Hello,

We make toilets for hotels and flats and need our own toilet fill valve. It stands in the tank, with its inlet through the floor. After each flush it refills the tank, sends some water to the bowl and shuts off at a set level. We expect to buy 300,000 a year and can pay USD 2.50 each, packed, ex works.

The floor hole is 27 to 32 mm across, depending on the pottery, and the floor is 8 to 10 mm thick. The supply line has a 15/16-14 coupling (7/8 inch ballcock) rated at 1.03 MPa, and the valve must carry the same. The lid leaves 340 mm above the floor. The valve and its moving parts have a space 130 mm wide, centred on the hole and reaching 95 mm forward from its centre. Mass should stay under 200 g, for freight.

The overflow pipe stands 120 mm from the hole's centre, with its mouth 230 mm above the floor. Between 15 and 25% of the refill water has to go into it.

The valve should work from 0.05 MPa upwards and pass at least 6 L/min at 0.1 MPa. Water is at 5 to 45 °C. Expect 20 flushes a day for ten years. Old pipes carry rust and grit, and a plumber must be able to clear them out without replacing the valve.

People sleep behind the bathroom wall, so splashing is our most common complaint. Tank water must never be drawn back into the supply; we need compliance with ASSE 1002.

Householders fit these themselves. Fixing the valve to the tank and setting the water level should need no tools. The level should adjust over at least 18 mm, in steps of 6 mm or less.

Regards,
Purchasing, sanitary ware

## Design

## What the supply and the tank ask

The hard case is 1.03 MPa, held whenever the valve is shut. The other end is 6 L/min at 0.1 MPa. One ideal orifice for that needs 10⁻⁴ / (0.6 × 14.1) = 12 mm². Several restrictions act in series, so I aim for more than 30 mm² at each.

Ten years at 20 flushes a day is 73,000 cycles. The head must stand above the 230 mm overflow and below the 340 mm lid.

## Choosing the layout

| Question | Chosen | Alternative | Why the alternative loses |
|---|---|---|---|
| Shut-off | Float closes a pilot hole; water closes a diaphragm | Float closes the main seat | 12 mm² × 1.03 MPa = 12 N, or 24 N with a margin of two. A 1.7 N float needs 14:1, so 1 mm of lift takes 14 mm of float travel and the fill tails off |
| Float | Bell on a short hinged leg | Ball on a 200 mm arm | Exceeds the 95 mm reach |
| Main outlet | Tube to near the floor | Open outlet at the head | Falling water splashes |
| Head joint | Bayonet with radial seals | Screws and a face seal | More pieces, and the seal loses squeeze as plastic creeps |
| Body | One moulding from inlet to head | Separate shank, stem and head | Two more pressure joints to make and test, against a USD 2.50 price |

A submerged outlet could siphon tank water back, so the head also needs an air inlet.

## Closing 1.03 MPa with a small float

The pilot hole is 1.2 mm across, so water pushes on it with 1.13 mm² × 1.03 MPa = 1.2 N. The bell holds about 170 cm³ of air, giving 1.7 N. When shut, its centre is 40 to 45 mm out from the pivot, depending on the notch, and the pad is 10 mm behind it: at least 1.7 × 40/10 = 6.8 N. After the weights I estimate 6 N at the pad.

The lever swings 6.5 degrees and opens a pilot gap of 0.8 mm. Weight reopens it, so there is no spring. A small jet keeps the float's tray full of ballast during filling. That jet strikes a hood 21.5 mm below the pivot and pushes in the closing direction, so a 1.5 mm orifice restricts it.

The diaphragm is fed through a ring between a 1.2 mm hole and a 1.0 mm pin: 0.35 mm², against 1.13 mm² for the pilot. The chamber therefore vents faster than it fills. Its web works at a mean radius of 7.6 mm over a seat bore of 4.3 mm radius, so pressure acts on (7.6/4.3)² = 3.1 times the bore's area.

## Passing water without passing grit

The filter has 0.5 mm slots and 51 mm² open. It pulls out through the inlet. Smaller grit meets the bleed ring at its narrowest point, the mouth, where the passing stream can wash it off.

The stem's waist has 41 mm². The seat has at least 33 mm², counting the insert's 5.6 mm button as if it were still in the bore. The 1.5 mm lift opens 2π × 4.3 × 1.5 = 41 mm² round the seat. With the bed slots (about 47 mm²) and tube (55 mm²), these act like one 17 mm² orifice: 0.6 × 17 × 10⁻⁶ × 14.1 = 1.4 × 10⁻⁴ m³/s, about 8.6 L/min at 0.1 MPa.

## Stopping back-siphonage

Sixteen 2.4 mm holes in the cap admit air above the outlet chamber. A thin lip on the diaphragm hangs clear of them at rest, and outflow lifts it shut. The holes stand at least 45 mm above the overflow's mouth, even with the washer squeezed flat.

## Holding the head down

Pressure reaches the outer wall of the diaphragm's groove, radius 11.35 mm: π × 11.35² × 1.03 = 417 N. Four bayonet lugs carry about 104 N each. The cap is acetal, for stiffness under steady load.

The diaphragm's bead is squeezed sideways from 2.4 to 1.9 mm, or 21%, and the O-ring by 22%. Neither depends on clamping force. A push-in key stops the bayonet turning back.

The inlet is most stressed at the thread's root, with radii of 8.6 and 10.75 mm: 1.03 × (10.75² + 8.6²)/(10.75² − 8.6²) = 4.7 MPa, before the thread's notch and the coupling's pull. Work it out with both against PP's ten-year strength at 45 °C before release; if it falls short, thicken the wall inward and shrink the filter to suit.

## Pieces and how they are made

At 300,000 a year, moulds pay for every shaped piece. PP serves where bulk and flexing matter, acetal where stiffness or fine detail does. Thin walls and a ribbed stem keep mass down.

| Piece | Material | Process | What it asks |
|---|---|---|---|
| Body | PP | Injection mould | Split along the stem; bores taper to a waist where two cores meet |
| Cap | Acetal | Injection mould | Windows above the hooks for a straight pull |
| Lever | PP | Injection mould, slides | Even walls, draft |
| Float | PP | Injection mould | Cored from both ends; airtight roof |
| Lock nut | Acetal | Injection mould | Shallow thread, stripped off its core |
| Filter | PP | Injection mould | Slots along the pull |
| Diaphragm insert | Acetal | Injection mould, slides | Accurate bleed hole |
| Lock key | Acetal | Injection mould | Flat outline |
| Diaphragm, cone washer | EPDM | Compression mould | Parting line off the sealing faces |
| Pilot pad | EPDM | Punched from sheet | Smooth faces |
| Down tube | LDPE | Extruded, cut | Constant section |
| Refill hose | TPE | Extruded, coiled warm, cut | Constant section |
| O-ring 40 × 2 | EPDM | Bought | Greased |

Stripping the nut avoids an unscrewing mould, which serves the price.

## Fitting it together

1. Push the filter into the inlet, and the down tube up past the flange's flat, through its eye and into its socket.
2. Button the insert into the diaphragm.
3. Fit the O-ring and diaphragm to the cap, with the pin in the bleed hole.
4. Turn the cap 35 degrees clockwise and push in the key.
5. Press the pad into the lever and snap the lever onto the cap.
6. Push the float up the leg, then fit the hose.
7. Test opening, shut-off and leakage, then add washer and nut.

## Check against the brief

- **Price:** not costed; pieces, assembly and packing need quotes before release. The one-piece body, stripped nut and absence of screws and springs serve it.
- **Tank hole:** met; the cone spans 26 to 40 mm.
- **Floor and coupling:** met; at least 20 mm of 15/16-14 shank remains below the nut's hub on a 10 mm floor, and 15 mm below its wings.
- **Height:** met; at most 306 mm above the floor.
- **Space:** met, apart from the hose to the overflow pipe; the float reaches 57.5 mm to one side and 37.5 mm to the other, and 85 mm forward when it is up at its lowest notch.
- **Mass:** estimated at 174 g; weigh samples.
- **Overflow pipe:** the hose reaches 150 mm from the axis, leaving length to turn down. It has no clip, so its hold is to be tested; if it slips, a clip must be added to the model.
- **Bowl share:** to be tested; 18% by outlet area.
- **Flow and 0.05 MPa operation:** to be tested; flow is estimated above.
- **1.03 MPa, 5 to 45 °C, ten years:** not met at the warm end by the estimate below, and otherwise to be tested. Creep may open the head by about 1.2 mm in five years of steady full pressure on cold water; the bead tolerates about 1.4 mm. Years of warm water at that pressure would use it up. Before release, the cup's lugs and rim and the cap's hooks, all still too thin in the model, must be thickened until the opening worked out for ten years at 45 °C and full pressure stays within what the bead tolerates. That costs moulding time and some of the 26 g left under the mass limit. Sustained-pressure and burst tests come first.
- **Grit:** met for access; the filter pulls out.
- **Noise and ASSE 1002:** to be tested.
- **No tools:** met by the winged nut and thumb catch; hand-tight sealing is to be tested.
- **Level:** met; 21.6 mm along the leg, about 20.8 mm vertically, in 5.4 mm steps.

Other trade-offs stay open. The nut's thread engages only about 0.4 mm a side; work out its stripping load, and add turns if a hard hand turn exceeds that, as a deeper thread may not strip off its core. The flange's flat leaves part of the washer's rim unbacked; if a 32 mm hole leaks, the flat and the tube must move outward, and the cup's outlet and the cap's skirt must change to suit. The float clears a stem rib by only about 0.4 mm at the top notch; cut its wall back there. The diaphragm's web rests on a slotted bed, and the bleed depends on a slender moulded pin; if cycling at full pressure cuts the web or bends the pin, narrow the slots or thicken the pin and widen its hole to suit.

design.py (build123d, millimetres) builds the pieces and their assembly, and ends with product, the parts list, where each made piece names the folder of its shop programs. Its other words: bodies: what moves as one, the first standing still; joins: how the copies of a body hold; joints: a tree, each at 0 in the pose drawn; after: joints that move first; holds_by: the pair that keeps a setting, or hand, or load; flexible: thin and springy; stops: copies that meet at the end of a range; order: each copy with the way it comes from, and how far; show: about six seconds of the product at work; stands: false if it is held, hung or bolted down; mounted: what a wall, door or bench holds; comes_out: pulls right out; tube: a soft hose that may be pinched shut; bends: pressed aside as the other moves; part_of: the larger machine; limbs: a latch, tab or flap that bends as part of its piece; yearly: how many are made in a year; spec: the ratings, loads, sizes and flows of such a product; turn: leaves its place by turning; lead: screwed in along its way. Part 1 of 2:

FILE: design.py
"""Bottom-entry pilot fill valve for a toilet tank, dry and with its float down."""
from math import cos, radians, sin, tan

from build123d import *


DRAFT = 1
FINE_DRAFT = 0.6
PLAY = 0.2
SOFT_FIT = 0.3  # a side, where rubber grips

# Shank: 15/16-14 ballcock thread, class 2A (trade size 7/8 inch), for a tank hole of 27 to 32
THREAD_R, PITCH_R, PITCH, THREAD_DEPTH, THREAD_TURNS = 11.85, 11.26, 25.4 / 14, 1.1, 22
FLANGE_R, FLANGE_Z, FLANGE_T = 21, 48, 4
WASHER_R, WASHER_TIP_R, WASHER_H = 20, 13, 9.5
NUT_R, NUT_HUB_R, NUT_H, NUT_FLANGE_T, NUT_Z = 19.5, 14.5, 9, 2.5, 26.5
NUT_BORE_R, NUT_ROOT_R, NUT_THREAD_Z = 11.4, 12, 9 * PITCH - NUT_Z
WINGS, WING_R, WING_H, WING_T, WING_ANGLE = 4, 21.5, 14, 3, -24

# Stem
STEM_FOOT_R, STEM_TOP_R = 9.5, 6.5
RIB_FOOT_R, RIB_TOP_R, RIB_T, FLARE_H, FLARE_R, GUSSET = 11.6, 8.2, 2.4, 12, 16, 13.5
RING_R, RING_Z, RING_T = 11.6, 136, 2
TAB_Y, TAB_Z, TAB_W, TAB_H = -14.5, 58, 11, 16
EJECTOR_R, EJECTORS, EJECTOR_BLEND = 1.8, ((-13.5, 55.5), (-11, 110)), 7
INLET_R, WAIST_R, WAIST_Z = 8.6, 3.6, 250  # the two cores meet at the waist
FILTER_SEAT_R, FILTER_Z, FILTER_T, FILTER_RIM = 8.3, 18, 1.5, 1.2
FILTER_SLOTS, FILTER_SLOT, FILTER_PITCH = 10, 0.5, 1.3
FILTER_R = FILTER_SEAT_R - PLAY / 2
PULL_W, PULL_T, PULL_L, SPINE_H = 6, 1.5, FILTER_Z - 0.5, 4
FINGERS, FINGER_ARC, FINGER_L, FINGER_T, FINGER_R, FINGER_RAMP = 4, 50, 8, 0.9, 8.7, 1.5
TUBE_R, TUBE_WALL, TUBE_Y, TUBE_END = 5.5, 1.3, 23, 68
SOCKET_R, SOCKET_Z, SOCKET_DEPTH, SOCKET_GRIP = 7.1, 298.5, 7, 0.2
STAY_Y, STAY_T, STAY_Z, EYE_Z, EYE_H, EYE_R = 17, 1.8, 80, 168, 6, TUBE_R + PLAY

# Head: heights count from the top of the cap's deck
DECK_Z, DECK_T = 326, 3
CUP_R, CUP_BOTTOM, CUP_WALL, CUP_FLOOR, CUP_ROUND = 24.7, -21.5, 3, -19, 3.5
NOZZLE_R, NOZZLE_Y, NOZZLE_Z, JET_END = 4, 15, -16, 35
JET_R, ORIFICE_R, ORIFICE_END, REFILL_R, BORE_START = 1.9, 0.8, 19, 2.2, 12.5
HOSE_WALL, HOSE_STRAIGHT, HOSE_BEND, HOSE_ANGLE = 1, 11, 210, 32
NIPPLE_R, NIPPLE_ROOT, NIPPLE_END, BARB_R, BARB_X = 3.1, 28, 39, 3.6, 35
SEAT_R, SEAT_Z, SEAT_H, LIFT = 4.3, -6.5, 0.5, 1.5
PORTS, PORT_W, PORT_MOUTH = 16, 0.8, 2.6
BEAD_R, BEAD_W, BEAD_Z, BEAD_NECK, BEAD_SQUEEZE, GROOVE_Z = 9.2, 2.4, -0.9, 1.5, 0.25, 0.8
FOOT_R, FOOT_SQUEEZE, LAND_Z = 12.2, 0.2, -5
CENTRE_R, CENTRE_T, WEB_T, LIP_R, LIP_T, LIP_DROOP = 6, 2.5, 1, 17.4, 0.85, 0.8
INSERT_R, INSERT_T, INSERT_NECK_R, INSERT_NOSE = 5.2, 1.2, 2.2, 2
BLEED_R, BLEED_LAND, BLEED_PIN_R, PILOT_R, PILOT_X = 0.6, 0.8, 0.5, 0.6, -6
COLLAR_R, DOME_R, DOME_H, VENTS, VENT_R, VENT_CIRCLE = 12.2, 13.7, 3.5, 16, 1.2, 15.2
BRACES, BRACE_T, CUP_BRACE_Z, CAP_BRACE_Z = 8, 2.4, -11, 7.5
CAP_BRACE = [(0, 0), (20.8, 0), (19.3, 0.8), (18.8, 2), (17, CAP_BRACE_Z), (0, CAP_BRACE_Z)]
SPIGOT_R, SPIGOT_BORE_R, SPIGOT_Z = CUP_R - CUP_WALL - PLAY / 2, 18.3, -9.5
RING_BORE, CORD, GLAND_R, GLAND_Z, GLAND_H = 40, 2, 20.1, -5.2, 2.7  # for an O-ring 40 x 2
BAND_R, LUG_R, LUG_T, HOOK_R, HOOK_T, HOOK_ROOT = 25.6, 28.2, 4.2, 26, 3.6, 0.6  # bayonet
DECK_ROOT, LUG_BEVEL = 2, 1.1
HOOK_RAMP, RAMP_ANGLE, STOP_R, STOP_ARC = 0.5, 15, 27.6, 16
LUG_ARC, LUG_ANGLE, LOCK_TURN = 33, -63, 35  # the cap locks clockwise
LUG_STARTS = [LUG_ANGLE + 90 * k for k in range(4)]
RIM_Z = -DECK_T - PLAY
LUG_Z = RIM_Z - LUG_T
HOOK_Z = LUG_Z - HOOK_T
CAP_R, CAP_BORE_R, SKIRT_R, CAP_FLAT, SKIRT_H = 32.5, 28.5, 30.3, 31.6, 15
NOTCH_H, NOTCH_FROM, NOTCH_ARC = 3.7, -76, 126
GUARD_H, GUARD_T, GUARD_END = 9, 1.5, 6.5
KEY_W, KEY_TOP, KEY_R, KEY_ANGLE, KEY_DIMPLE_Z, KEY_RIB_R, KEY_RIB_ANGLE = 9, 9, 28.6, -53, 3.2, 29.3, -74
KEY_T, KEY_RELIEF, KEY_SHANK, KEY_PRONG, KEY_BARB, KEY_RAMP = 2.8, 1.4, 4.4, 1.2, 0.55, 0.55

# Lever
PIVOT_X, PIVOT_Z, PIN_R, PIN_GRIP, POST_W, SWING = 4, 5.5, 1.5, 1.4, 6, 6.5
PAD_R, PAD_T, PAD_Z, PAD_PROUD, PAD_SQUEEZE = 2.6, 3, 9.4, 0.9, 0.2
PAD_ROOM, PAD_RIBS, PAD_RIB_ARC, PAD_GRIP = 0.4, 6, 20, 0.2
LEVER_WALL, COVER_R, COVER_LONG, COVER_ROUND, COVER_DRAFT, COVER_BLEND = 1.8, 22.8, 8.3, 3, 3, 4
COVER_FLAT, FLAT_X, COVER_EDGE, COVER_TAIL, TAIL_X = 22, (-6, 13), 1.7, 5.9, -26
TAIL_SLOPE = [(34.3, 6.3), (29, 20)]
CROWN_R, CROWN_X, CROWN_Z = 125, -4.5, 19
TOP_R, TOP_LONG, TOP_DEPTH, TOP_RIB_T, TOP_RIBS = 20.5, 9.5, 3.5, 1.5, (-4.7, 7, 16.3)
PIT_X, PIT_L, PIT_W, PIT_Z = -2, 7.5, 2.4, 13.8
ARM_R, ARM_T, ARM_X, ARM_ROOT, ARM_TOP = 28, 2.4, 2.5, -12, 10
POST_Y = ARM_R - ARM_T - PLAY
GRIP = [(-2.5, ARM_TOP), (-0.7, 12), (10.2, 11.3), (8.3, 4), (6, COVER_EDGE)]
FIN_X, FIN_Z, FIN_R, FIN_PITCH, FIN_ARC = 26.8, -5, 19.6, 4.4, 84
LOBE_NEAR, LOBE_FAR, LOBE_SLOT, LOBE_SLOT_TOP, LOBE_WALL = -27.4, -4.5, -10.4, -39, 1.6
LOBE_FRONT = [(36.2, -6.4), (51, -12.4), (58.7, -30), (50.7, -58.5)]
LOBE_BACK = [(38.7, -52), (34.4, -18), (34.4, -12)]

# Leg and float: sizes in the float's frame, which leans with the leg
TILT, FLOAT_DROP = 9, 98
FLOAT_FRAME = Pos(0, 0, -FLOAT_DROP) * Rot(0, -TILT, 0)
LEG_BACK, LEG_FRONT, LEG_HALF, LEG_WEB, LEG_DRAFT = 51.3, 60.3, 7.5, 2.8, 4
LEG_END, LEG_TOP, LEG_BEND, LEG_ARC = -10, 85, 9, 79
TONGUE_W, TONGUE_L, TONGUE_SLIT, TONGUE_BARB, TONGUE_SWING = 7.6, 25, 1.1, 1.5, 4
BEND_FRAME = FLOAT_FRAME * Pos(LEG_BACK - LEG_BEND, 0, LEG_TOP) * Rot(90, 0, 0)
RACK_PITCH, RACK_UP, RACK_DOWN, RACK_W, RACK_H, RACK_DEPTH, TOOTH_Z = 5.4, 3, 1, 6.4, 2.8, 1.7, 24
FLOAT_WALL, FLOAT_BACK, FLOAT_NEAR, FLOAT_FAR, BAND_FRONT, BELL_FRONT = 1.9, 2, -57.5, 37.5, 68.5, 63
NEAR_SIDE = [(FLOAT_BACK, FLOAT_NEAR + 5), (30, FLOAT_NEAR), (59.5, FLOAT_NEAR + 6)]
BAND_STEP, BAND_CORNER = 0.5, [(66, -45), (BAND_FRONT, -35)]
BELL_FACE = [(BELL_FRONT - 1, -32), (BELL_FRONT, -12.5)]
RECESS_X, RECESS_R, BRIDGE_Y = 16.2, 11.5, 10.5
FAR_SIDE = [(58, FLOAT_FAR - 3), (37, FLOAT_FAR), (RECESS_X, FLOAT_FAR - 3)]
RIM, FLOOR, MOUTH = (35, 11.3), (19, 16), (-22, 18.5)  # height at the back, and fall in degrees
FLOOR_T, BRIDGE_Z, BRIDGE_T, LIP_TOP, SLOT_HALF, CATCH_GAP = 1.4, 11, 1.8, 18, 4.7, 2
CATCH_HALF, CATCH_T, CATCH_ROOT, CATCH_TIP, CATCH_SWING = 3.5, 3, 3, (66.3, 31), 6
POCKET_X, POCKET_Y, POCKET_TOP, POCKET_WALL = (32.5, 47), (-30, -8.2), 39, 1.6
SPILLS, SPILL_W, SPILL_H = (-43.5, -35, -20, -15), 1.8, 6


def turned(*outline, arc=360, start=0):
    """An (r, z) outline revolved about Z."""
    with BuildPart() as part:
        with BuildSketch(Plane.XZ.rotated((0, 0, start))):
            Polygon(*outline, align=None)
        revolve(axis=Axis.Z, revolution_arc=arc)
    return part.part


def sector(r0, r1, z0, z1, start=0, arc=360):
    return turned((r0, z0), (r1, z0), (r1, z1), (r0, z1), arc=arc, start=start)


def across(*outline, half=70):
    """An (x, z) outline extruded along Y."""
    with BuildPart() as part:
        with BuildSketch(Plane.XZ):
            Polygon(*outline, align=None)
        extrude(amount=half, both=True)
    return part.part


def drafted(sketch, z0, z1, angle=DRAFT):
    """A plan extruded from z0 to z1; it narrows on the way, or widens if the angle is negative."""
    way = (0, 0, 1 if z1 > z0 else -1)
    prism = Solid.extrude(sketch.face().moved(Pos(0, 0, z0)), Vector(0, 0, z1 - z0))
    sides = [f for f in prism.faces() if abs(f.normal_at().Z) < 0.5]
    return prism.draft(sides, Plane((0, 0, z0), z_dir=way), angle)


def plan(x0, x1, y0, y1):
    return Face(Wire.make_polygon([(x0, y0), (x1, y0), (x1, y1), (x0, y1)]))


def thread_groove(inner, outer, pitch_r, opens):
    """One right-hand turn of a 60 degree groove that starts on +Y at z = 0, and opens outward (1) or inward (-1)."""
    a, b = (PITCH / 4 + opens * (r - pitch_r) * tan(radians(30)) for r in (inner, outer))
    with BuildPart() as turn:
        with BuildLine() as path:
            Helix(PITCH, PITCH, inner)
        with BuildSketch(Plane.XZ):
            Polygon((inner, -a), (outer, -b), (outer, b), (inner, a), align=None)
        sweep(path=path.line, is_frenet=True)
    return turn.part.rotate(Axis.Z, 90)


def key_slot(play, z0, z1, outer=KEY_R + KEY_T / 2 + 0.1):
    """The key's way through the cap or a lug."""
    half = KEY_SHANK / 2 + play
    return Rot(0, 0, KEY_ANGLE) * drafted(plan(KEY_R - KEY_T / 2 - 0.1, outer, -half, half), z0, z1, -DRAFT)


def make_body():
    foot, neck, floor, rim = FLANGE_Z + FLANGE_T, DECK_Z + CUP_BOTTOM, DECK_Z + CUP_FLOOR, DECK_Z + RIM_Z
    seat, land, bore = DECK_Z + SEAT_Z, DECK_Z + LAND_Z, CUP_R - CUP_WALL
    jet, refill = (Pos(0, y, DECK_Z + NOZZLE_Z) * Rot(0, 90, 0) for y in (-NOZZLE_Y, NOZZLE_Y))
    with BuildPart() as body:
        # Shank, flange, stem and cup
        with BuildSketch(Plane.XZ) as outline:
            Polygon((0, 0), (THREAD_R - 1.3, 0), (THREAD_R, 1.3), (THREAD_R, FLANGE_Z), (FLANGE_R, FLANGE_Z + 0.3), (FLANGE_R, foot - 0.4),
                    (STEM_FOOT_R, foot), (STEM_TOP_R, neck), (CUP_R, neck + 0.6), (CUP_R, rim), (0, rim), align=None)
            fillet(outline.vertices().group_by(Axis.X)[-1].sort_by(Axis.Y)[0], CUP_ROUND)
        revolve(axis=Axis.Z)
        # Four ribs, flared at the flange and under the cup, and a ring
        with BuildSketch(Plane.XZ):
            with BuildLine():
                edge = Polyline((RIB_FOOT_R, foot + FLARE_H), (RIB_TOP_R, neck - GUSSET), (GUSSET, neck + 1),
                                (0, neck + 1), (0, foot - 1), (FLANGE_R - 2, foot - 1))
                RadiusArc(edge @ 1, edge @ 0, FLARE_R)
            make_face()
        flare = revolve(axis=Axis.Z, mode=Mode.PRIVATE)
        blade = Solid.extrude(Face(Wire.make_polygon([(-60, 0), (0, -RIB_T / 2), (60, 0), (0, RIB_T / 2)])), (0, 0, DECK_Z))
        for angle in (0, 90):
            add(flare & blade.rotate(Axis.Z, angle))
        with Locations((0, 0, RING_Z)):
            add(turned((0, -RING_T * 0.7), (RING_R - 0.4, -RING_T / 2), (RING_R, 0), (RING_R - 0.4, RING_T / 2), (0, RING_T * 0.7)))
        # Tab and ejector pads on the front rib
        with BuildSketch(Plane.YZ):
            with Locations((TAB_Y, TAB_Z)):
                RectangleRounded(TAB_W, TAB_H, 3)
            with Locations(EJECTORS[1]):
                Circle(EJECTOR_R + 1.4)
                with Locations((1, 0)):
                    Polygon((0, -EJECTOR_BLEND), (0, EJECTOR_BLEND), (-EJECTOR_R - 2, 1.5), (-EJECTOR_R - 2, -1.5), align=None)
        extrude(amount=RIB_T / 2, both=True)
        with BuildSketch(Plane.YZ):
            with Locations(*EJECTORS):
                Circle(EJECTOR_R)
        extrude(amount=RIB_T / 2 + 0.4, both=True)
        # Stay, eye and socket for the down tube, which ends above a flat on the flange
        with BuildSketch(Plane.YZ):
            Polygon((STEM_TOP_R, foot - 1), (STAY_Y, foot - 1), (STAY_Y, STAY_Z), (STEM_TOP_R, STAY_Z + 3), align=None)
            Polygon((STEM_TOP_R, EYE_Z - EYE_H), (STAY_Y - 0.3, EYE_Z - 2.5), (STAY_Y - 0.3, EYE_Z + 2.5), (STEM_TOP_R, EYE_Z + EYE_H), align=None)
        extrude(amount=STAY_T / 2, both=True)
        # A flat gusset braces the eye against knocks from the side
        with BuildSketch(Plane.XY.offset(EYE_Z), mode=Mode.PRIVATE) as gusset:
            Polygon((-5.5, 5), (5.5, 5), (3.2, STAY_Y - 0.2), (-3.2, STAY_Y - 0.2), align=None)
        web = Pos(0, 0, EYE_Z) * across((-40, 0), (0, -RIB_T / 2), (40, 0), (0, RIB_T / 2))
        add(extrude(gusset.sketch, RIB_T, both=True, mode=Mode.PRIVATE) & web)
        with BuildSketch(Plane.XY.offset(FLANGE_Z)):
            Polygon((-SOCKET_R, STAY_Y), (SOCKET_R, STAY_Y), (FLANGE_R, STAY_Y - 0.3), (0, 50), (-FLANGE_R, STAY_Y - 0.3), align=None)
        extrude(amount=TUBE_END - FLANGE_Z, mode=Mode.SUBTRACT)
        with Locations((0, TUBE_Y, EYE_Z)):
            add(turned((EYE_R + 0.1, -EYE_H / 2), (SOCKET_R, 0.1 - EYE_H / 2), (SOCKET_R, EYE_H / 2 - 0.1), (EYE_R, EYE_H / 2)))
        with Locations((0, TUBE_Y)):
            add(turned((0, SOCKET_Z), (SOCKET_R, SOCKET_Z), (SOCKET_R, floor + 6.6), (0, floor + 7)))
        # Jet nozzle and barbed hose nipple
        add(jet * turned((0, 0), (NOZZLE_R + 0.2, 0), (NOZZLE_R - 0.2, JET_END), (0, JET_END)))
        add(refill * turned((0, 0), (NOZZLE_R + 0.2, 0), (NOZZLE_R - 0.1, NIPPLE_ROOT), (NIPPLE_R, NIPPLE_ROOT), (NIPPLE_R, BARB_X - 0.1),
                            (BARB_R, BARB_X), (NIPPLE_R - 0.2, NIPPLE_END), (0, NIPPLE_END)))
        # Bayonet lugs on a thickened rim, one with a notch for the key
        lug = rim - LUG_T
        add(turned((bore, lug - 3), (CUP_R, lug - 3), (BAND_R, lug), (BAND_R, rim), (bore, rim)))
        for start in LUG_STARTS:
            add(turned((bore, lug), (LUG_R - HOOK_ROOT, lug), (LUG_R, lug + HOOK_ROOT), (LUG_R, rim - LUG_BEVEL),
                       (LUG_R - LUG_BEVEL, rim), (bore, rim), start=start, arc=LUG_ARC))
        add(key_slot(KEY_BARB + 0.15, lug, rim, CAP_R), mode=Mode.SUBTRACT)
        # Outlet chamber: the seat, a bed that backs the diaphragm, with slots that are narrowest under its web, and braces to the wall
        bed, kerb = seat - SEAT_H, FOOT_R + 0.3
        add(turned((SEAT_R + 0.8, seat), (SEAT_R + 1.2, bed), (CENTRE_R + 0.3, bed), (CENTRE_R + 0.9, land - 0.8), (BEAD_R - 1, land - 0.8),
                   (BEAD_R - 0.3, land), (kerb, land), (kerb + 0.1, land + 0.6), (kerb + 0.9, land + 0.6), (kerb + 1.1, floor),
                   (bore - 0.3, floor), (bore, rim - 1.2), (bore + 0.6, rim), (0, rim), (0, seat)), mode=Mode.SUBTRACT)
        with BuildSketch(mode=Mode.PRIVATE) as port:
            Polygon((STEM_TOP_R, -PORT_W / 2), (BEAD_R, -PORT_W / 2), (kerb + 2, -PORT_MOUTH / 2), (kerb + 2, PORT_MOUTH / 2),
                    (BEAD_R, PORT_W / 2), (STEM_TOP_R, PORT_W / 2), align=None)
        with PolarLocations(0, PORTS, 180 / PORTS):
            add(drafted(port.sketch, floor, land + 1, -FINE_DRAFT), mode=Mode.SUBTRACT)
        with PolarLocations(0, BRACES, 180 / BRACES):
            add(drafted(plan(kerb, bore + 0.5, -BRACE_T / 2, BRACE_T / 2), floor - 0.5, DECK_Z + CUP_BRACE_Z))
        # Waterways
        add(turned((0, 0), (INLET_R, 0), (FILTER_SEAT_R, FILTER_Z - 3), (FILTER_SEAT_R, FILTER_Z),
                   (FILTER_SEAT_R - 0.6, FILTER_Z), (FILTER_SEAT_R - 0.9, FLANGE_Z), (STEM_FOOT_R - 2.4, foot),
                   (WAIST_R + 0.6, WAIST_Z), (WAIST_R, WAIST_Z), (SEAT_R, seat), (0, seat)), mode=Mode.SUBTRACT)
        # The tube's socket has a lead-in, and squeezes the tube by more than its tolerance
        shoulder, fit, way = SOCKET_Z + SOCKET_DEPTH, TUBE_R - SOCKET_GRIP, TUBE_R - TUBE_WALL
        with Locations((0, TUBE_Y)):
            add(turned((0, SOCKET_Z), (EYE_R, SOCKET_Z), (fit, SOCKET_Z + 1.5), (fit, shoulder), (way, shoulder),
                       (way - 0.1, floor + 4.8), (0, floor + 4.8)), mode=Mode.SUBTRACT)
        add(refill * turned((0, BORE_START), (REFILL_R - 0.25, BORE_START), (REFILL_R, NIPPLE_END), (0, NIPPLE_END)), mode=Mode.SUBTRACT)
        # An orifice slows the jet, so that it can't push the lever shut
        add(jet * turned((0, BORE_START), (ORIFICE_R - 0.1, BORE_START), (ORIFICE_R, ORIFICE_END), (JET_R - 0.2, ORIFICE_END),
                         (JET_R, JET_END), (0, JET_END)), mode=Mode.SUBTRACT)
        # Thread
        groove = thread_groove(THREAD_R - THREAD_DEPTH, THREAD_R + 0.1, PITCH_R, 1)
        with Locations([(0, 0, k * PITCH) for k in range(-1, THREAD_TURNS)]):
            add(groove, mode=Mode.SUBTRACT)
    return body.part


def make_nut():
    """Moulded with its thread; its bearing face is z = 0."""
    mouth = NUT_ROOT_R + 0.25
    with BuildPart() as nut:
        with BuildSketch(Plane.XZ) as outline:
            Polygon((mouth, 0), (NUT_R, 0), (NUT_R, -NUT_FLANGE_T), (NUT_HUB_R + 0.2, -NUT_FLANGE_T), (NUT_HUB_R, -NUT_H),
                    (NUT_BORE_R, -NUT_H), (NUT_BORE_R + 0.1, -0.6), align=None)
            fillet(outline.vertices().group_by(Axis.X)[-1].sort_by(Axis.Y)[0], 0.8)
        revolve(axis=Axis.Z)
        with BuildSketch(mode=Mode.PRIVATE) as rib:
            with Locations((WING_R - 5, 0)):
                SlotOverall(10, WING_T)
        wing = drafted(rib.sketch, 0, -WING_H)
        wing &= turned((NUT_HUB_R - 1, 0), (25, 0), (25, -WING_H), (NUT_R - 2, -WING_H), (NUT_HUB_R - 1, -NUT_H + 2))
        with PolarLocations(0, WINGS, WING_ANGLE):
            add(wing)
        # Five turns, shallow enough to strip off the core while warm, in place of an unscrewing core
        groove = thread_groove(NUT_BORE_R - 0.1, NUT_ROOT_R, PITCH_R + PLAY, -1)
        with Locations([(0, 0, NUT_THREAD_Z + (k - 0.5) * PITCH) for k in range(7)]):
            add(groove, mode=Mode.SUBTRACT)
    return nut.part


def make_washer():
    """Grips the shank by stretch; its top is z = 0."""
    bore = THREAD_R - SOFT_FIT - 0.1
    with BuildPart() as washer:
        with BuildSketch(Plane.XZ):
            Polygon((bore, 0), (WASHER_R, 0.25), (WASHER_R, -1.2), (WASHER_TIP_R, -WASHER_H), (bore, -WASHER_H), align=None)
        revolve(axis=Axis.Z)
    return washer.part

def make_filter():
    """A slotted disc, which the flow holds on a shoulder (z = 0); its pull tab reaches the mouth of the shank."""
    screen, tip = FILTER_R - FILTER_RIM, -FINGER_L - FINGER_RAMP
    with BuildPart() as strainer:
        add(turned((0, 0), (FILTER_R - 0.1, 0), (FILTER_R, -FILTER_T), (0, -FILTER_T)))
        with BuildSketch():
            with GridLocations(0, FILTER_PITCH, 1, FILTER_SLOTS):
                Rectangle(2 * screen, FILTER_SLOT)
            Circle(screen, mode=Mode.INTERSECT)
            Rectangle(PULL_T, 2 * screen, mode=Mode.SUBTRACT)
        extrude(amount=-FILTER_T, mode=Mode.SUBTRACT)
        # A spine backs the slats and carries the tab
        for half, z in ((screen, -SPINE_H), (PULL_W / 2, -PULL_L)):
            add(drafted(plan(-PULL_T / 2, PULL_T / 2, -half, half), -FILTER_T, z, FINE_DRAFT))
        # Spring fingers, drawn as moulded: their crests bear on the bore, and are ramped both ways
        with PolarLocations(0, FINGERS, 180 / FINGERS - FINGER_ARC / 2):
            add(turned((FILTER_R, -FILTER_T), (FINGER_R, -FINGER_L), (FINGER_R - 0.4, tip), (FINGER_R - FINGER_T, tip),
                       (FINGER_R - FINGER_T - 0.1, -FINGER_L), (FILTER_R - FINGER_T, -FILTER_T), arc=FINGER_ARC))
    return strainer.part


def make_tube():
    """Extruded polyethylene hose, pushed into its socket."""
    with BuildPart() as tube:
        with BuildSketch():
            Circle(TUBE_R)
            Circle(TUBE_R - TUBE_WALL, mode=Mode.SUBTRACT)
        extrude(amount=SOCKET_Z + SOCKET_DEPTH - TUBE_END)
    return tube.part


def make_hose():
    with BuildPart() as hose:
        with BuildLine(Plane.XZ) as path:
            on_nipple = Line((0, 0), (HOSE_STRAIGHT, 0))
            JernArc(on_nipple @ 1, (1, 0, 0), HOSE_BEND, -HOSE_ANGLE)
        with BuildSketch(Plane.YZ):
            Circle(NOZZLE_R)
            Circle(NOZZLE_R - HOSE_WALL, mode=Mode.SUBTRACT)
        sweep(path=path.line)
    return hose.part


def make_diaphragm():
    """Sealing centre, flexing web, foot, bead and vacuum-breaker lip, as moulded."""
    top, middle, hole = SEAT_Z + CENTRE_T, (CENTRE_R + BEAD_R) / 2, INSERT_NECK_R - SOFT_FIT
    base, under, tip, bead = LAND_Z - FOOT_SQUEEZE, -DECK_T, -DECK_T - LIP_DROOP, BEAD_R + BEAD_W / 2
    with BuildPart() as diaphragm:
        with BuildSketch(Plane.XZ):
            with BuildLine():
                centre = Polyline((CENTRE_R, top), (hole, top), (hole, SEAT_Z), (CENTRE_R, SEAT_Z), (CENTRE_R, top - WEB_T - 0.1))
                web = ThreePointArc(centre @ 1, (middle, top - WEB_T - 0.75), (BEAD_R, top - WEB_T + 0.3))
                # The lip hangs clear of the air holes, until the outflow lifts it
                lip = Polyline(web @ 1, (BEAD_R, base), (FOOT_R, base), (FOOT_R, under - LIP_T), (LIP_R, tip - LIP_T),
                               (LIP_R, tip), (FOOT_R, under), (BEAD_R, under), (BEAD_R, top + 0.5))
                ThreePointArc(lip @ 1, (middle, top - 0.75), centre @ 0)
            make_face()
            # The bead seals on the sides of the cap's groove, and so needs no clamping force
            with Locations((bead, BEAD_Z)):
                Circle(BEAD_W / 2)
                Rectangle(BEAD_NECK, BEAD_Z - under, align=(Align.CENTER, Align.MAX))
        revolve(axis=Axis.Z)
    return diaphragm.part


def make_insert():
    """Buttons into the diaphragm. Its bleed hole is narrowest at the mouth, so grit that enters can't wedge, and the flow washes off the rest."""
    top, neck, nose = SEAT_Z + CENTRE_T, INSERT_NECK_R, SEAT_Z - INSERT_NOSE
    with BuildPart() as insert:
        with BuildSketch(Plane.XZ):
            Polygon((BLEED_R + 0.6, top + INSERT_T), (INSERT_R, top + INSERT_T), (INSERT_R, top + 0.1), (neck, top), (neck, SEAT_Z),
                    (neck + 0.6, SEAT_Z), (neck + 0.6, SEAT_Z - 0.5), (neck - 0.6, nose),
                    (BLEED_R, nose), (BLEED_R, nose + BLEED_LAND), (BLEED_R + 0.3, SEAT_Z), align=None)
        revolve(axis=Axis.Z)
    return insert.part


def pin_window(side):
    window = plan(PIVOT_X - PIN_R - PLAY, PIVOT_X + PIN_R + PLAY, side * (POST_Y - 0.15), side * (POST_Y + PIN_GRIP + 0.7))
    return drafted(window, PIVOT_Z, -DECK_T - DECK_ROOT, -FINE_DRAFT)


def hook_window(start):
    low = LUG_Z - HOOK_RAMP - 0.3
    return turned((HOOK_R - 0.1, low), (CAP_BORE_R + 0.1, low), (CAP_BORE_R + 0.2, 0), (HOOK_R - 0.2, 0), start=start, arc=LUG_ARC)


def make_cap():
    under, groove_in, groove_out = -DECK_T, BEAD_R + BEAD_SQUEEZE, BEAD_R + BEAD_W - BEAD_SQUEEZE
    stop, pin_end, nose, gland = SEAT_Z + CENTRE_T + INSERT_T + LIFT, PLAY + PIN_GRIP, SEAT_Z - INSERT_NOSE, GLAND_Z - GLAND_H
    with BuildPart() as cap:
        # Collared roof, deck and skirt; a spigot that centres the cap and keeps the O-ring behind a bead; the groove for the diaphragm
        with BuildSketch(Plane.XZ) as section:
            Polygon((0, DOME_H), (COLLAR_R - BRACE_T, DOME_H), (COLLAR_R - BRACE_T + 0.1, CAP_BRACE_Z), (COLLAR_R - 0.1, CAP_BRACE_Z),
                    (COLLAR_R, DOME_H), (DOME_R - 0.2, DOME_H - 2), (DOME_R, 0), (CAP_R, 0), (CAP_R - 0.3, -SKIRT_H),
                    (SKIRT_R + 0.1, -SKIRT_H), (SKIRT_R, HOOK_Z), (CAP_BORE_R + 0.1, HOOK_Z), (CAP_BORE_R, under),
                    (SPIGOT_R, under), (SPIGOT_R, GLAND_Z), (GLAND_R + 0.4, GLAND_Z), (GLAND_R, GLAND_Z - 0.4),
                    (GLAND_R, gland), (GLAND_R + 0.2, gland - 0.4), (GLAND_R - 0.3, SPIGOT_Z),
                    (SPIGOT_BORE_R + 0.1, SPIGOT_Z), (SPIGOT_BORE_R, under),
                    (groove_out + 0.3, under), (groove_out, under + 0.5), (groove_out, GROOVE_Z - 0.5), (groove_out - 0.5, GROOVE_Z),
                    (groove_in + 0.5, GROOVE_Z), (groove_in, GROOVE_Z - 0.5), (groove_in, under + 0.7), (groove_in - 0.3, under + 0.3),
                    (groove_in - 1.4, under + 0.3), (groove_in - 2.4, 0), (0, 0), align=None)
            fillet(section.vertices().sort_by_distance((CAP_BORE_R, under))[0], DECK_ROOT)
        revolve(axis=Axis.Z)
        # A flat for the leg, a notch for the nozzles, and a guard wall round the lever's arms
        add(across((CAP_FLAT, 1), (CAP_FLAT - 0.3, -SKIRT_H), (40, -SKIRT_H), (40, 1)), mode=Mode.SUBTRACT)
        add(sector(CAP_BORE_R - 1, CAP_R + 1, -SKIRT_H, NOTCH_H - SKIRT_H, NOTCH_FROM, NOTCH_ARC), mode=Mode.SUBTRACT)
        with BuildSketch(Plane.XZ) as profile:
            Polygon((-40, 0), (GUARD_END, 0), (GUARD_END - 0.3, GUARD_H), (-40, GUARD_H), align=None)
            fillet(profile.vertices().group_by(Axis.Y)[-1].sort_by(Axis.X)[-1], 1.5)
        guard = extrude(amount=40, both=True, mode=Mode.PRIVATE)
        add(guard & turned((CAP_R - GUARD_T - 0.2, 0), (CAP_R, 0), (CAP_R - 0.15, GUARD_H), (CAP_R - GUARD_T, GUARD_H)))
        # Bayonet hooks, each under a window: a ramp draws the cap down, and an end wall stops it and ties the hook to the deck
        root, back = CAP_BORE_R - HOOK_ROOT, CAP_BORE_R + 0.5
        with BuildPart(mode=Mode.PRIVATE) as hook:
            add(sector(HOOK_R, back, HOOK_Z, LUG_Z, arc=LUG_ARC))
            split(bisect_by=Plane(Pos(0, 0, LUG_Z - HOOK_RAMP) * Rot(RAMP_ANGLE, 0, 0)), keep=Keep.BOTTOM)
            add(turned((root - 1, LUG_Z - 1), (back, LUG_Z - 1), (back, LUG_Z + back - root), arc=LUG_ARC))
            with BuildSketch(Plane.XZ.rotated((0, 0, LUG_ARC))) as wall:
                Polygon((STOP_R + 0.1, HOOK_Z), (back, HOOK_Z), (back, 0), (CUP_R, 0), (CUP_R, under), (STOP_R, under), align=None)
                fillet(wall.vertices().sort_by_distance((STOP_R, under))[0], DECK_ROOT)
            revolve(axis=Axis.Z, revolution_arc=STOP_ARC)
        for start in LUG_STARTS:
            add(hook_window(start), mode=Mode.SUBTRACT)
            add(hook.part.rotate(Axis.Z, start))
        # A slot for the key, and a rib beside it
        add(key_slot(PLAY, HOOK_Z, 0) + key_slot(KEY_BARB + 0.15, LUG_Z + 0.1, 0), mode=Mode.SUBTRACT)
        add(sector(CUP_R, KEY_RIB_R, 0, 1.2, KEY_RIB_ANGLE, 3))
        # Braces against the pressure, air holes between them, lift stops, and a pin that stands right through the bleed hole
        with PolarLocations(0, BRACES):
            add(drafted(plan(COLLAR_R - 1, SPIGOT_R, -BRACE_T / 2, BRACE_T / 2), 0, CAP_BRACE_Z) & turned(*CAP_BRACE))
        with Locations((0, 0, under)), PolarLocations(VENT_CIRCLE, VENTS, 180 / VENTS):
            Cylinder(VENT_R, 2 * DECK_T, mode=Mode.SUBTRACT)
        with Locations((0, 0, stop / 2)), PolarLocations(INSERT_R - 0.5, 4, 45):
            Box(3, 1.4, -stop)
        add(turned((0, 0), (1, 0), (BLEED_PIN_R, nose + BLEED_LAND + LIFT), (BLEED_PIN_R, nose - 0.7), (0.3, nose - 1), (0, nose - 1)))
        # Pilot nozzle: its tip leans to meet the pad squarely
        nozzle = Pos(PILOT_X, 0) * turned((0, DOME_H), (2.4, DOME_H), (PILOT_R, PAD_Z), (0, PAD_Z))
        shut = Pos(PIVOT_X, 0, PIVOT_Z) * Rot(0, -SWING, 0) * Pos(0, 0, PAD_Z + PAD_SQUEEZE - PIVOT_Z)
        add(split(nozzle, Plane(shut), Keep.BOTTOM, mode=Mode.PRIVATE))
        with Locations((PILOT_X, 0)):
            add(turned((0, 0), (1, 0), (0.9, DOME_H), (PILOT_R, DOME_H + 2), (PILOT_R, PAD_Z), (0, PAD_Z)), mode=Mode.SUBTRACT)
        # Pivot posts guide the cover sideways; each has a bevelled pin over a window, and a rest for a push from above
        pin = Pos(0, POST_Y, PIVOT_Z) * Rot(-90, 0, 0) * turned((0, -1), (PIN_R, -1), (PIN_R, pin_end - 0.2), (PIN_R - 0.2, pin_end), (0, pin_end))
        pin = pin.split(Plane(Pos(0, POST_Y + PLAY, PIVOT_Z + PIN_R) * Rot(-55, 0, 0)), Keep.BOTTOM)
        for side in (1, -1):
            add(drafted(plan(PIVOT_X - POST_W / 2, PIVOT_X + POST_W / 2, side * (COVER_FLAT + PLAY), side * POST_Y), 0, PIVOT_Z + 2.5))
            add(pin_window(side), mode=Mode.SUBTRACT)
            add(Pos(PIVOT_X, 0) * pin.rotate(Axis.Z, 90 - 90 * side))
            with Locations((PIVOT_X, side * (COVER_FLAT - 0.5), (COVER_EDGE - 0.3) / 2)):
                Box(1.4, 3, COVER_EDGE - 0.3)
        # The lever's lower stop
        with Locations((SKIRT_R - 0.5, 0, COVER_EDGE / 2)):
            Box(2.4, 8, COVER_EDGE)
    return cap.part


def make_key():
    """Locks the bayonet through a lug and a hook. Its barbs are ramped both ways, so it pulls out by its tab."""
    step, barb, half = LUG_Z + 0.3, HOOK_Z + 0.1 - KEY_RAMP, KEY_SHANK / 2
    with BuildPart() as key:
        with BuildSketch(Plane.YZ):
            with BuildLine():
                side = Polyline((0, RIM_Z + 0.5), (half - KEY_PRONG, RIM_Z), (half - KEY_PRONG, barb - 0.9), (half, barb - 0.9),
                                (half + KEY_BARB, barb), (half, barb + KEY_RAMP), (half, step), (half + KEY_BARB, step + 0.5),
                                (half + KEY_BARB, 0), (KEY_W / 2, 0), (KEY_W / 2, KEY_TOP - KEY_W / 2))
                RadiusArc(side @ 1, (0, KEY_TOP), -KEY_W / 2)
                mirror(about=Plane.YZ)
            make_face()
        extrude(amount=KEY_T / 2, both=True)
        # The tab is thinner on its inner side, where the lever swings past
        add(across((-KEY_T / 2, -1), (KEY_RELIEF - KEY_T / 2, 0), (KEY_RELIEF - KEY_T / 2, KEY_TOP), (-KEY_T / 2, KEY_TOP)), mode=Mode.SUBTRACT)
        with Locations(Plane.YZ.offset(KEY_T / 2)), Locations((0, KEY_DIMPLE_Z)):
            Cylinder(EJECTOR_R, 0.4, mode=Mode.SUBTRACT)
    return key.part


def crown(depth):
    """All that lies under the lever's curved top by this depth."""
    return Solid.make_cylinder(CROWN_R - depth, 80, Plane((CROWN_X, -40, CROWN_Z - CROWN_R), z_dir=(0, 1, 0)))


def cover_plan(r, long):
    with BuildSketch() as oval:
        with Locations((long / 2, 0)):
            SlotCenterToCenter(long, 2 * r)
    return oval.sketch


def pit_plan(wall):
    with BuildSketch() as oblong:
        with Locations((PIT_X, 0)):
            SlotOverall(PIT_L + 2 * wall, PIT_W + 2 * wall, rotation=90)
    return oblong.sketch


def lobe_front(*section):
    """A (y, z) outline extruded along X, narrowing toward the front."""
    return Plane.YZ.location * drafted(Face(Wire.make_polygon(section)), 30, 62, FINE_DRAFT)


def lobe_side(back, inset=0):
    """The lobe's curved front, closed by the points in back, extruded along Y."""
    with BuildPart() as part:
        with BuildSketch(Plane.XZ):
            with BuildLine():
                top = ThreePointArc(*LOBE_FRONT[:3])
                TangentArc(*LOBE_FRONT[2:], tangent=top % 1)
                Polyline(LOBE_FRONT[3], *back, LOBE_FRONT[0])
            make_face()
            if inset:
                offset(amount=-inset, kind=Kind.INTERSECTION)
        extrude(amount=40, both=True)
    return part.part


def lobe_room(wall):
    near, slot, step, far = LOBE_NEAR + wall, LOBE_SLOT - wall, LOBE_SLOT_TOP + wall, LOBE_WALL - wall - LEG_HALF
    return lobe_side([(46, -67), (20, -67), (20, -5)], wall) & lobe_front((near, -70), (slot, -70), (slot, step), (far, step), (far, 0), (near, 0))

def make_lever():
    wall, inner, web, nose = LEVER_WALL, LEG_HALF - LEVER_WALL, LEG_FRONT - LEG_WEB, COVER_LONG + COVER_R
    with BuildPart() as lever:
        # Cover: a rounded skirt that blends into the leg, with a flat at each pivot, a raised rim and three ribs
        with BuildSketch(mode=Mode.PRIVATE) as outline:
            add(cover_plan(COVER_R, COVER_LONG))
            Rectangle(nose + 10, 2 * (LEG_HALF - 0.1), align=(Align.MIN, Align.CENTER))
            fillet(outline.vertices().sort_by_distance((nose, 0))[:2], COVER_BLEND)
        add(drafted(outline.sketch, COVER_EDGE, CROWN_Z, COVER_DRAFT) & crown(TOP_DEPTH))
        fillet(lever.faces().sort_by(Axis.Z)[-1].edges().sort_by(Axis.X)[:-1], COVER_ROUND)
        for x, half in ((nose + COVER_BLEND - 1, LEG_HALF), (nose - 0.2, inner + 0.3)):
            add(drafted(plan(x, 60, -half, half), 0, CROWN_Z), mode=Mode.SUBTRACT)
        add(drafted(cover_plan(TOP_R + 0.5, TOP_LONG), PIVOT_Z, CROWN_Z + 1, 2) & crown(0))
        well = drafted(cover_plan(TOP_R - TOP_RIB_T, TOP_LONG), CROWN_Z + 1, PIVOT_Z, 2) - crown(TOP_DEPTH - 0.2)
        ribs = [drafted(plan(x - TOP_RIB_T / 2 - 0.3, x + TOP_RIB_T / 2 + 0.3, -30, 30), PIVOT_Z, CROWN_Z + 2, 1.6) for x in TOP_RIBS]
        add(well - ribs, mode=Mode.SUBTRACT)
        for side in (1, -1):
            add(drafted(plan(*FLAT_X, side * COVER_FLAT, side * 30), COVER_EDGE, CROWN_Z, -DRAFT), mode=Mode.SUBTRACT)
        # Two spring arms run from a sloping apron at the back to the pivots
        hoop, inside = (Pos(ARM_X, 0) * cover_plan(r, 40) for r in (ARM_R, ARM_R - ARM_T))
        gap = drafted(inside & plan(ARM_ROOT, 90, -40, 40), COVER_EDGE, CROWN_Z, -DRAFT)
        add((drafted(hoop, COVER_EDGE, CROWN_Z) - gap) & across((TAIL_X, COVER_EDGE), (TAIL_X, ARM_TOP - 0.5), *GRIP))
        with Locations((COVER_LONG, 0)):
            add(turned(*TAIL_SLOPE, (45, TAIL_SLOPE[1][1]), (45, TAIL_SLOPE[0][1]), start=90, arc=180), mode=Mode.SUBTRACT)
        # Hollow underside, room to rock, and the pivot holes
        room = cover_plan(COVER_R - wall - 0.4, COVER_LONG) & plan(-40, 40, wall - COVER_FLAT, COVER_FLAT - wall)
        add(drafted(room, COVER_EDGE, CROWN_Z, COVER_DRAFT) & crown(TOP_DEPTH + wall), mode=Mode.SUBTRACT)
        add(drafted(inside & plan(-40, ARM_ROOT - wall, -40, 40), COVER_EDGE, ARM_TOP - wall - 0.5), mode=Mode.SUBTRACT)
        add(across((TAIL_X, 0), (0, 0), (0, COVER_EDGE), (TAIL_X, COVER_TAIL)), mode=Mode.SUBTRACT)
        with Locations([Pos(PIVOT_X, y, PIVOT_Z) * Rot(90, 0, 0) for y in (ARM_R, -ARM_R)]):
            Cylinder(PIN_R + PLAY / 2, 3 * wall, mode=Mode.SUBTRACT)
        # Socket for the pad: ribs with a lead-in and a barb grip it, and the rubber that they displace goes between them
        mouth, seat, roof, bore, fit = PAD_Z + PAD_PROUD, PAD_Z + PAD_T, CROWN_Z - TOP_DEPTH - 1, PAD_R + PAD_ROOM, PAD_R - PAD_GRIP
        with Locations((PILOT_X, 0)):
            add(turned((bore + 0.05, mouth), (bore + 1, mouth), (bore + 1.2, roof), (0, roof), (0, seat), (bore, seat)))
            with PolarLocations(0, PAD_RIBS):
                add(turned((PAD_R + 0.2, mouth), (bore + 0.5, mouth), (bore + 0.5, seat), (fit, seat), (fit, mouth + 0.9),
                           (fit - 0.1, mouth + 0.7), arc=PAD_RIB_ARC))
        # An oblong pit cores it out from above
        add(drafted(pit_plan(1), PIT_Z - 1, roof, -DRAFT))
        add(drafted(pit_plan(0), PIT_Z, CROWN_Z, -DRAFT), mode=Mode.SUBTRACT)
        # Leg: a channel that bends down from the cover, with three fins on the bend
        lean = (LEG_FRONT - LEG_BACK) * tan(radians(LEG_DRAFT))
        with BuildSketch(Plane(FLOAT_FRAME).offset(LEG_TOP)) as section:
            Polygon((LEG_BACK, -LEG_HALF), (LEG_FRONT, lean - LEG_HALF), (LEG_FRONT, LEG_HALF - lean), (LEG_BACK, LEG_HALF), align=None)
            fillet(section.vertices().group_by(Axis.X)[-1], 1.5)
            Polygon((LEG_BACK, -inner), (web, lean - inner), (web, inner - lean), (LEG_BACK, inner), align=None, mode=Mode.SUBTRACT)
        extrude(amount=LEG_END - LEG_TOP)
        revolve(section.sketch, Axis.Z.located(BEND_FRAME), LEG_ARC)
        add(across((nose - 1.5, COVER_EDGE), (nose, COVER_EDGE), (nose + 0.15, ARM_TOP - 1), (nose - 1.5, ARM_TOP - 1), half=inner + 0.2))
        fin = Pos(FIN_X, 0, FIN_Z) * Rot(90, 0, 0) * turned((FIN_R - 4, -0.95), (FIN_R, -0.6), (FIN_R, 0.6), (FIN_R - 4, 0.95), arc=FIN_ARC)
        fin -= BEND_FRAME * sector(0, LEG_BEND + web - LEG_BACK + 1, -2, 2)
        with GridLocations(0, FIN_PITCH, 1, 3):
            add(fin)
        # Notches for the catch, and a stop on the far side that ends the float's travel
        deep, half = LEG_FRONT - RACK_DEPTH, RACK_H / 2
        notch = across((deep, 0.1 - half), (LEG_FRONT, -0.2 - half), (LEG_FRONT, half), (deep, half), half=RACK_W / 2)
        with Locations([FLOAT_FRAME * Pos(0, 0, TOOTH_Z + k * RACK_PITCH) for k in range(-RACK_DOWN, RACK_UP + 1)]):
            add(notch, mode=Mode.SUBTRACT)
        stop = RIM[0] - LEG_BACK * tan(radians(RIM[1])) + RACK_UP * RACK_PITCH
        add(FLOAT_FRAME * Pos(LEG_BACK, LEG_HALF + 0.5, stop) * across((0, 0), (5, -0.75), (5, 0.8), (0, 1.8), half=1.4))
        # The leg ends in a spring tongue: its ramp lifts the catch as the float goes on, and its barb is the lower stop
        barb, tip, crest = -RACK_DOWN * RACK_PITCH, web + 0.8, LEG_FRONT + TONGUE_BARB
        with Locations(FLOAT_FRAME):
            add(across((tip, LEG_END), (crest, LEG_END), (crest, barb - 0.7), half=LEG_HALF), mode=Mode.SUBTRACT)
            add(across((tip, LEG_END), (crest, barb - 0.7), (crest, barb - 0.25), (LEG_FRONT, barb), (tip, barb), half=RACK_W / 2))
            with GridLocations(0, TONGUE_W + TONGUE_SLIT, 1, 2):
                add(across((web - 1, LEG_END), (LEG_FRONT, LEG_END), (LEG_FRONT, LEG_END + TONGUE_L), (web - 1, LEG_END + TONGUE_L),
                           half=TONGUE_SLIT / 2), mode=Mode.SUBTRACT)
        # Lobe: a hood that turns the jet down into the float's tray
        near, slot, step, cheek = LOBE_NEAR, LOBE_SLOT, LOBE_SLOT_TOP, 0.3 - LEG_HALF
        lobe = lobe_side(LOBE_BACK) & lobe_front((near, -70), (slot, -70), (slot, step), (cheek, step),
                                                 (cheek, -70), (LOBE_FAR, -70), (LOBE_FAR, 0), (near, 0))
        lobe = lobe.fillet(0.7, lobe.faces().sort_by(Axis.Y)[0].edges().filter_by(GeomType.LINE, reverse=True))
        behind = Wire.make_polygon([(0, -LEG_HALF - PLAY), (LEG_BACK, -LEG_HALF - PLAY), (LEG_BACK, -inner - 0.5),
                                    (web + 0.5, -inner), (web + 0.5, 0), (0, 0)])
        add(lobe - lobe_room(LOBE_WALL) - FLOAT_FRAME * Solid.extrude(Face(behind), (0, 0, LEG_TOP + 10)))
    return lever.part


def make_pad():
    with BuildPart() as pad:
        with BuildSketch():
            Circle(PAD_R)
        extrude(amount=PAD_T)
    return pad.part


def float_plan(band, step=0):
    """The bell's outline, or the tray's, which has a band round the catch; outside, the band starts with a step."""
    with BuildSketch() as outline:
        with BuildLine():
            side = ThreePointArc(*NEAR_SIDE)
            if step:
                side = Line(side @ 1, side @ 1 + (step / 2, -step))
            front = ThreePointArc(side @ 1, *(BAND_CORNER if band else BELL_FACE))
            Polyline(front @ 1, *[(BAND_FRONT, BRIDGE_Y)] * band, (BELL_FRONT, BRIDGE_Y), FAR_SIDE[0])
            ThreePointArc(*FAR_SIDE)
            Line(FAR_SIDE[2], (RECESS_X, 0))
            recess = RadiusArc((RECESS_X, 0), (RECESS_X - RECESS_R, -RECESS_R), RECESS_R)
            Polyline(recess @ 1, (FLOAT_BACK, -RECESS_R), NEAR_SIDE[0])
        make_face()
        for corner, radius in [(NEAR_SIDE[0], 3.5), (FAR_SIDE[0], 3.5), (FAR_SIDE[2], 3.5)] + [(NEAR_SIDE[2], 6)] * (not band):
            fillet(outline.vertices().sort_by_distance(corner)[0], radius)
    return outline.sketch


def slope(height, fall):
    return Plane(Pos(0, 0, height) * Rot(0, fall, 0))


def float_room(outline, wall, z0, z1, angle):
    """The room inside an outline, less the walls round the leg's channel."""
    half = LEG_HALF + PLAY + wall + 0.3
    shaft = plan(LEG_BACK - PLAY - wall - 0.3, 80, -half, half)
    return drafted(offset(outline, -wall, kind=Kind.INTERSECTION), z0, z1, angle) - drafted(shaft, z0, z1, -angle)


def channel():
    return drafted(plan(LEG_BACK - PLAY, LEG_FRONT + PLAY, -LEG_HALF - PLAY, LEG_HALF + PLAY), TOOTH_Z + 3, -50, -FINE_DRAFT)


def bridge_window():
    return drafted(plan(BELL_FRONT, 75, -LEG_HALF - PLAY, BRIDGE_Y + 0.5), 0, BRIDGE_Z, FINE_DRAFT)


def catch_width():
    return drafted(plan(LEG_BACK, 75, -CATCH_HALF, CATCH_HALF), 0, 40, FINE_DRAFT)


def make_float():
    high, low, half, face = 40, -50, LEG_HALF + PLAY, LEG_FRONT + PLAY
    tray, bell = float_plan(True), float_plan(False)
    with BuildPart() as cup:
        add(drafted(float_plan(True, BAND_STEP), 0, high, FINE_DRAFT))
        add(drafted(bell, 0, low, FINE_DRAFT))
        split(bisect_by=slope(*RIM), keep=Keep.BOTTOM)
        split(bisect_by=slope(*MOUTH), keep=Keep.TOP)
        # Ballast tray above a sloping floor, air bell below it
        add(float_room(tray, FLOAT_WALL, FLOOR_T, high, -FINE_DRAFT).split(slope(*FLOOR), Keep.TOP), mode=Mode.SUBTRACT)
        add(float_room(bell, FLOAT_WALL - 0.5, low, high, FINE_DRAFT).split(slope(FLOOR[0] - FLOOR_T, FLOOR[1]), Keep.BOTTOM), mode=Mode.SUBTRACT)
        for y in SPILLS:
            add(drafted(plan(-2, FLOAT_BACK + 3, y - SPILL_W / 2, y + SPILL_W / 2), RIM[0] - SPILL_H, high, -DRAFT), mode=Mode.SUBTRACT)
        # Pocket that takes the jet
        (x0, x1), (y0, y1) = POCKET_X, POCKET_Y
        pocket = drafted(plan(x0, x1, y0, y1) - plan(x0 + POCKET_WALL, x1, y0 + POCKET_WALL, y1 - POCKET_WALL), 4, high, FINE_DRAFT)
        add(pocket.split(slope(FLOOR[0] - FLOOR_T / 2, FLOOR[1]), Keep.TOP).split(slope(POCKET_TOP, TILT), Keep.BOTTOM))
        # Front slot of the channel, and the well behind the bridge
        add(drafted(plan(face - 1, 75, -SLOT_HALF, SLOT_HALF), 0, low, -FINE_DRAFT), mode=Mode.SUBTRACT)
        add(drafted(plan(face - 1, BELL_FRONT + 1, -SLOT_HALF, SLOT_HALF), 0, high, -FINE_DRAFT), mode=Mode.SUBTRACT)
        add(bridge_window(), mode=Mode.SUBTRACT)
        add(drafted(plan(BELL_FRONT - 0.3, BAND_FRONT - BRIDGE_T, -half, half), BRIDGE_Z, high, -FINE_DRAFT), mode=Mode.SUBTRACT)
        add(drafted(plan(face - 0.3, BELL_FRONT + 1, -half, half), LIP_TOP, high, -FINE_DRAFT), mode=Mode.SUBTRACT)
        # Catch: a ribbed spring arm on a cross bar, with a thumb tab; its tooth reaches into the channel
        (tip_x, tip_z), tooth, notch = CATCH_TIP, RACK_H / 2 - PLAY, LEG_FRONT - RACK_DEPTH
        add(across((face, 0), (face + CATCH_T - 0.3, 0), (face + CATCH_T - 0.27, CATCH_ROOT), (face, CATCH_ROOT), half=SLOT_HALF + 1))
        add(across((face, 0), (face + CATCH_T - 0.3, 0), (face + CATCH_T, TOOTH_Z + 1),
                   (tip_x, tip_z - 1), (tip_x - 1, tip_z), (face, TOOTH_Z + 2)) & catch_width())
        # Its rib meets the bridge before the arm is overbent
        heel = BAND_FRONT - BRIDGE_T - CATCH_GAP
        add(across((face + 1, BRIDGE_Z + 2), (heel, BRIDGE_Z + 8), (heel + 0.1, tip_z - 1.5), (face + 1, TOOTH_Z + 1), half=0.6))
        add(channel(), mode=Mode.SUBTRACT)
        add(across((face + 1, TOOTH_Z - tooth), (face + 1, TOOTH_Z + tooth),
                   (notch, TOOTH_Z + tooth - 0.3), (notch, TOOTH_Z - tooth + 0.1), half=RACK_W / 2 - 0.4))
    return cup.part


def make_o_ring():
    with BuildPart() as ring:
        Torus((RING_BORE + CORD) / 2, CORD / 2)
    return ring.part


HEAD = Pos(0, 0, DECK_Z)
NUT_UP = (FLANGE_Z - WASHER_H - NUT_Z) / PITCH * 360
UP_LEG = [-sin(radians(TILT)), 0, cos(radians(TILT))]
CHANNEL_AT = list((HEAD * FLOAT_FRAME * Pos(LEG_BACK + 4.5, 0, 10)).position)
CATCH_AT = list((HEAD * FLOAT_FRAME * Pos(LEG_FRONT + 1.2, 0, CATCH_ROOT + 0.5)).position)
CATCH_BOX = [[LEG_FRONT - RACK_DEPTH - 1, -CATCH_HALF - 0.5, CATCH_ROOT + 0.5], [CATCH_TIP[0] + 0.2, CATCH_HALF + 0.5, CATCH_TIP[1] + 1]]
TONGUE_ROOT = FLOAT_FRAME * Pos(LEG_FRONT - LEG_WEB / 2, 0, LEG_END + TONGUE_L - 1)
TONGUE_AT = list((HEAD * TONGUE_ROOT).position)
TONGUE_BOX = [[LEG_BACK, -TONGUE_W / 2 - 0.3, -FLOAT_DROP - 5], [LEG_FRONT + 5, TONGUE_W / 2 + 0.3, TONGUE_ROOT.position.Z]]

if __name__ == "__main__":
    assembly = Compound(children=[
        Location() * make_body(),  # Body-1
        Pos(0, 0, FLANGE_Z) * make_washer(),  # Cone washer-1
        Pos(0, 0, NUT_Z) * make_nut(),  # Lock nut-1
        Pos(0, 0, FILTER_Z) * make_filter(),  # Filter-1
        Pos(0, TUBE_Y, TUBE_END) * make_tube(),  # Down tube-1
        HEAD * Pos(NIPPLE_ROOT, NOZZLE_Y, NOZZLE_Z) * make_hose(),  # Refill hose-1
        HEAD * make_diaphragm(),  # Diaphragm-1
        HEAD * make_insert(),  # Diaphragm insert-1
        HEAD * Pos(0, 0, GLAND_Z - CORD / 2) * make_o_ring(),  # O-ring-1
        HEAD * make_cap(),  # Cap-1
        HEAD * Rot(0, 0, KEY_ANGLE) * Pos(KEY_R, 0) * make_key(),  # Lock key-1
        HEAD * make_lever(),  # Lever-1
        HEAD * Pos(PILOT_X, 0, PAD_Z) * make_pad(),  # Pilot pad-1
        HEAD * FLOAT_FRAME * make_float(),  # Float-1
    ])

product = {
    "name": "Toilet fill valve",
    "yearly": 300000,
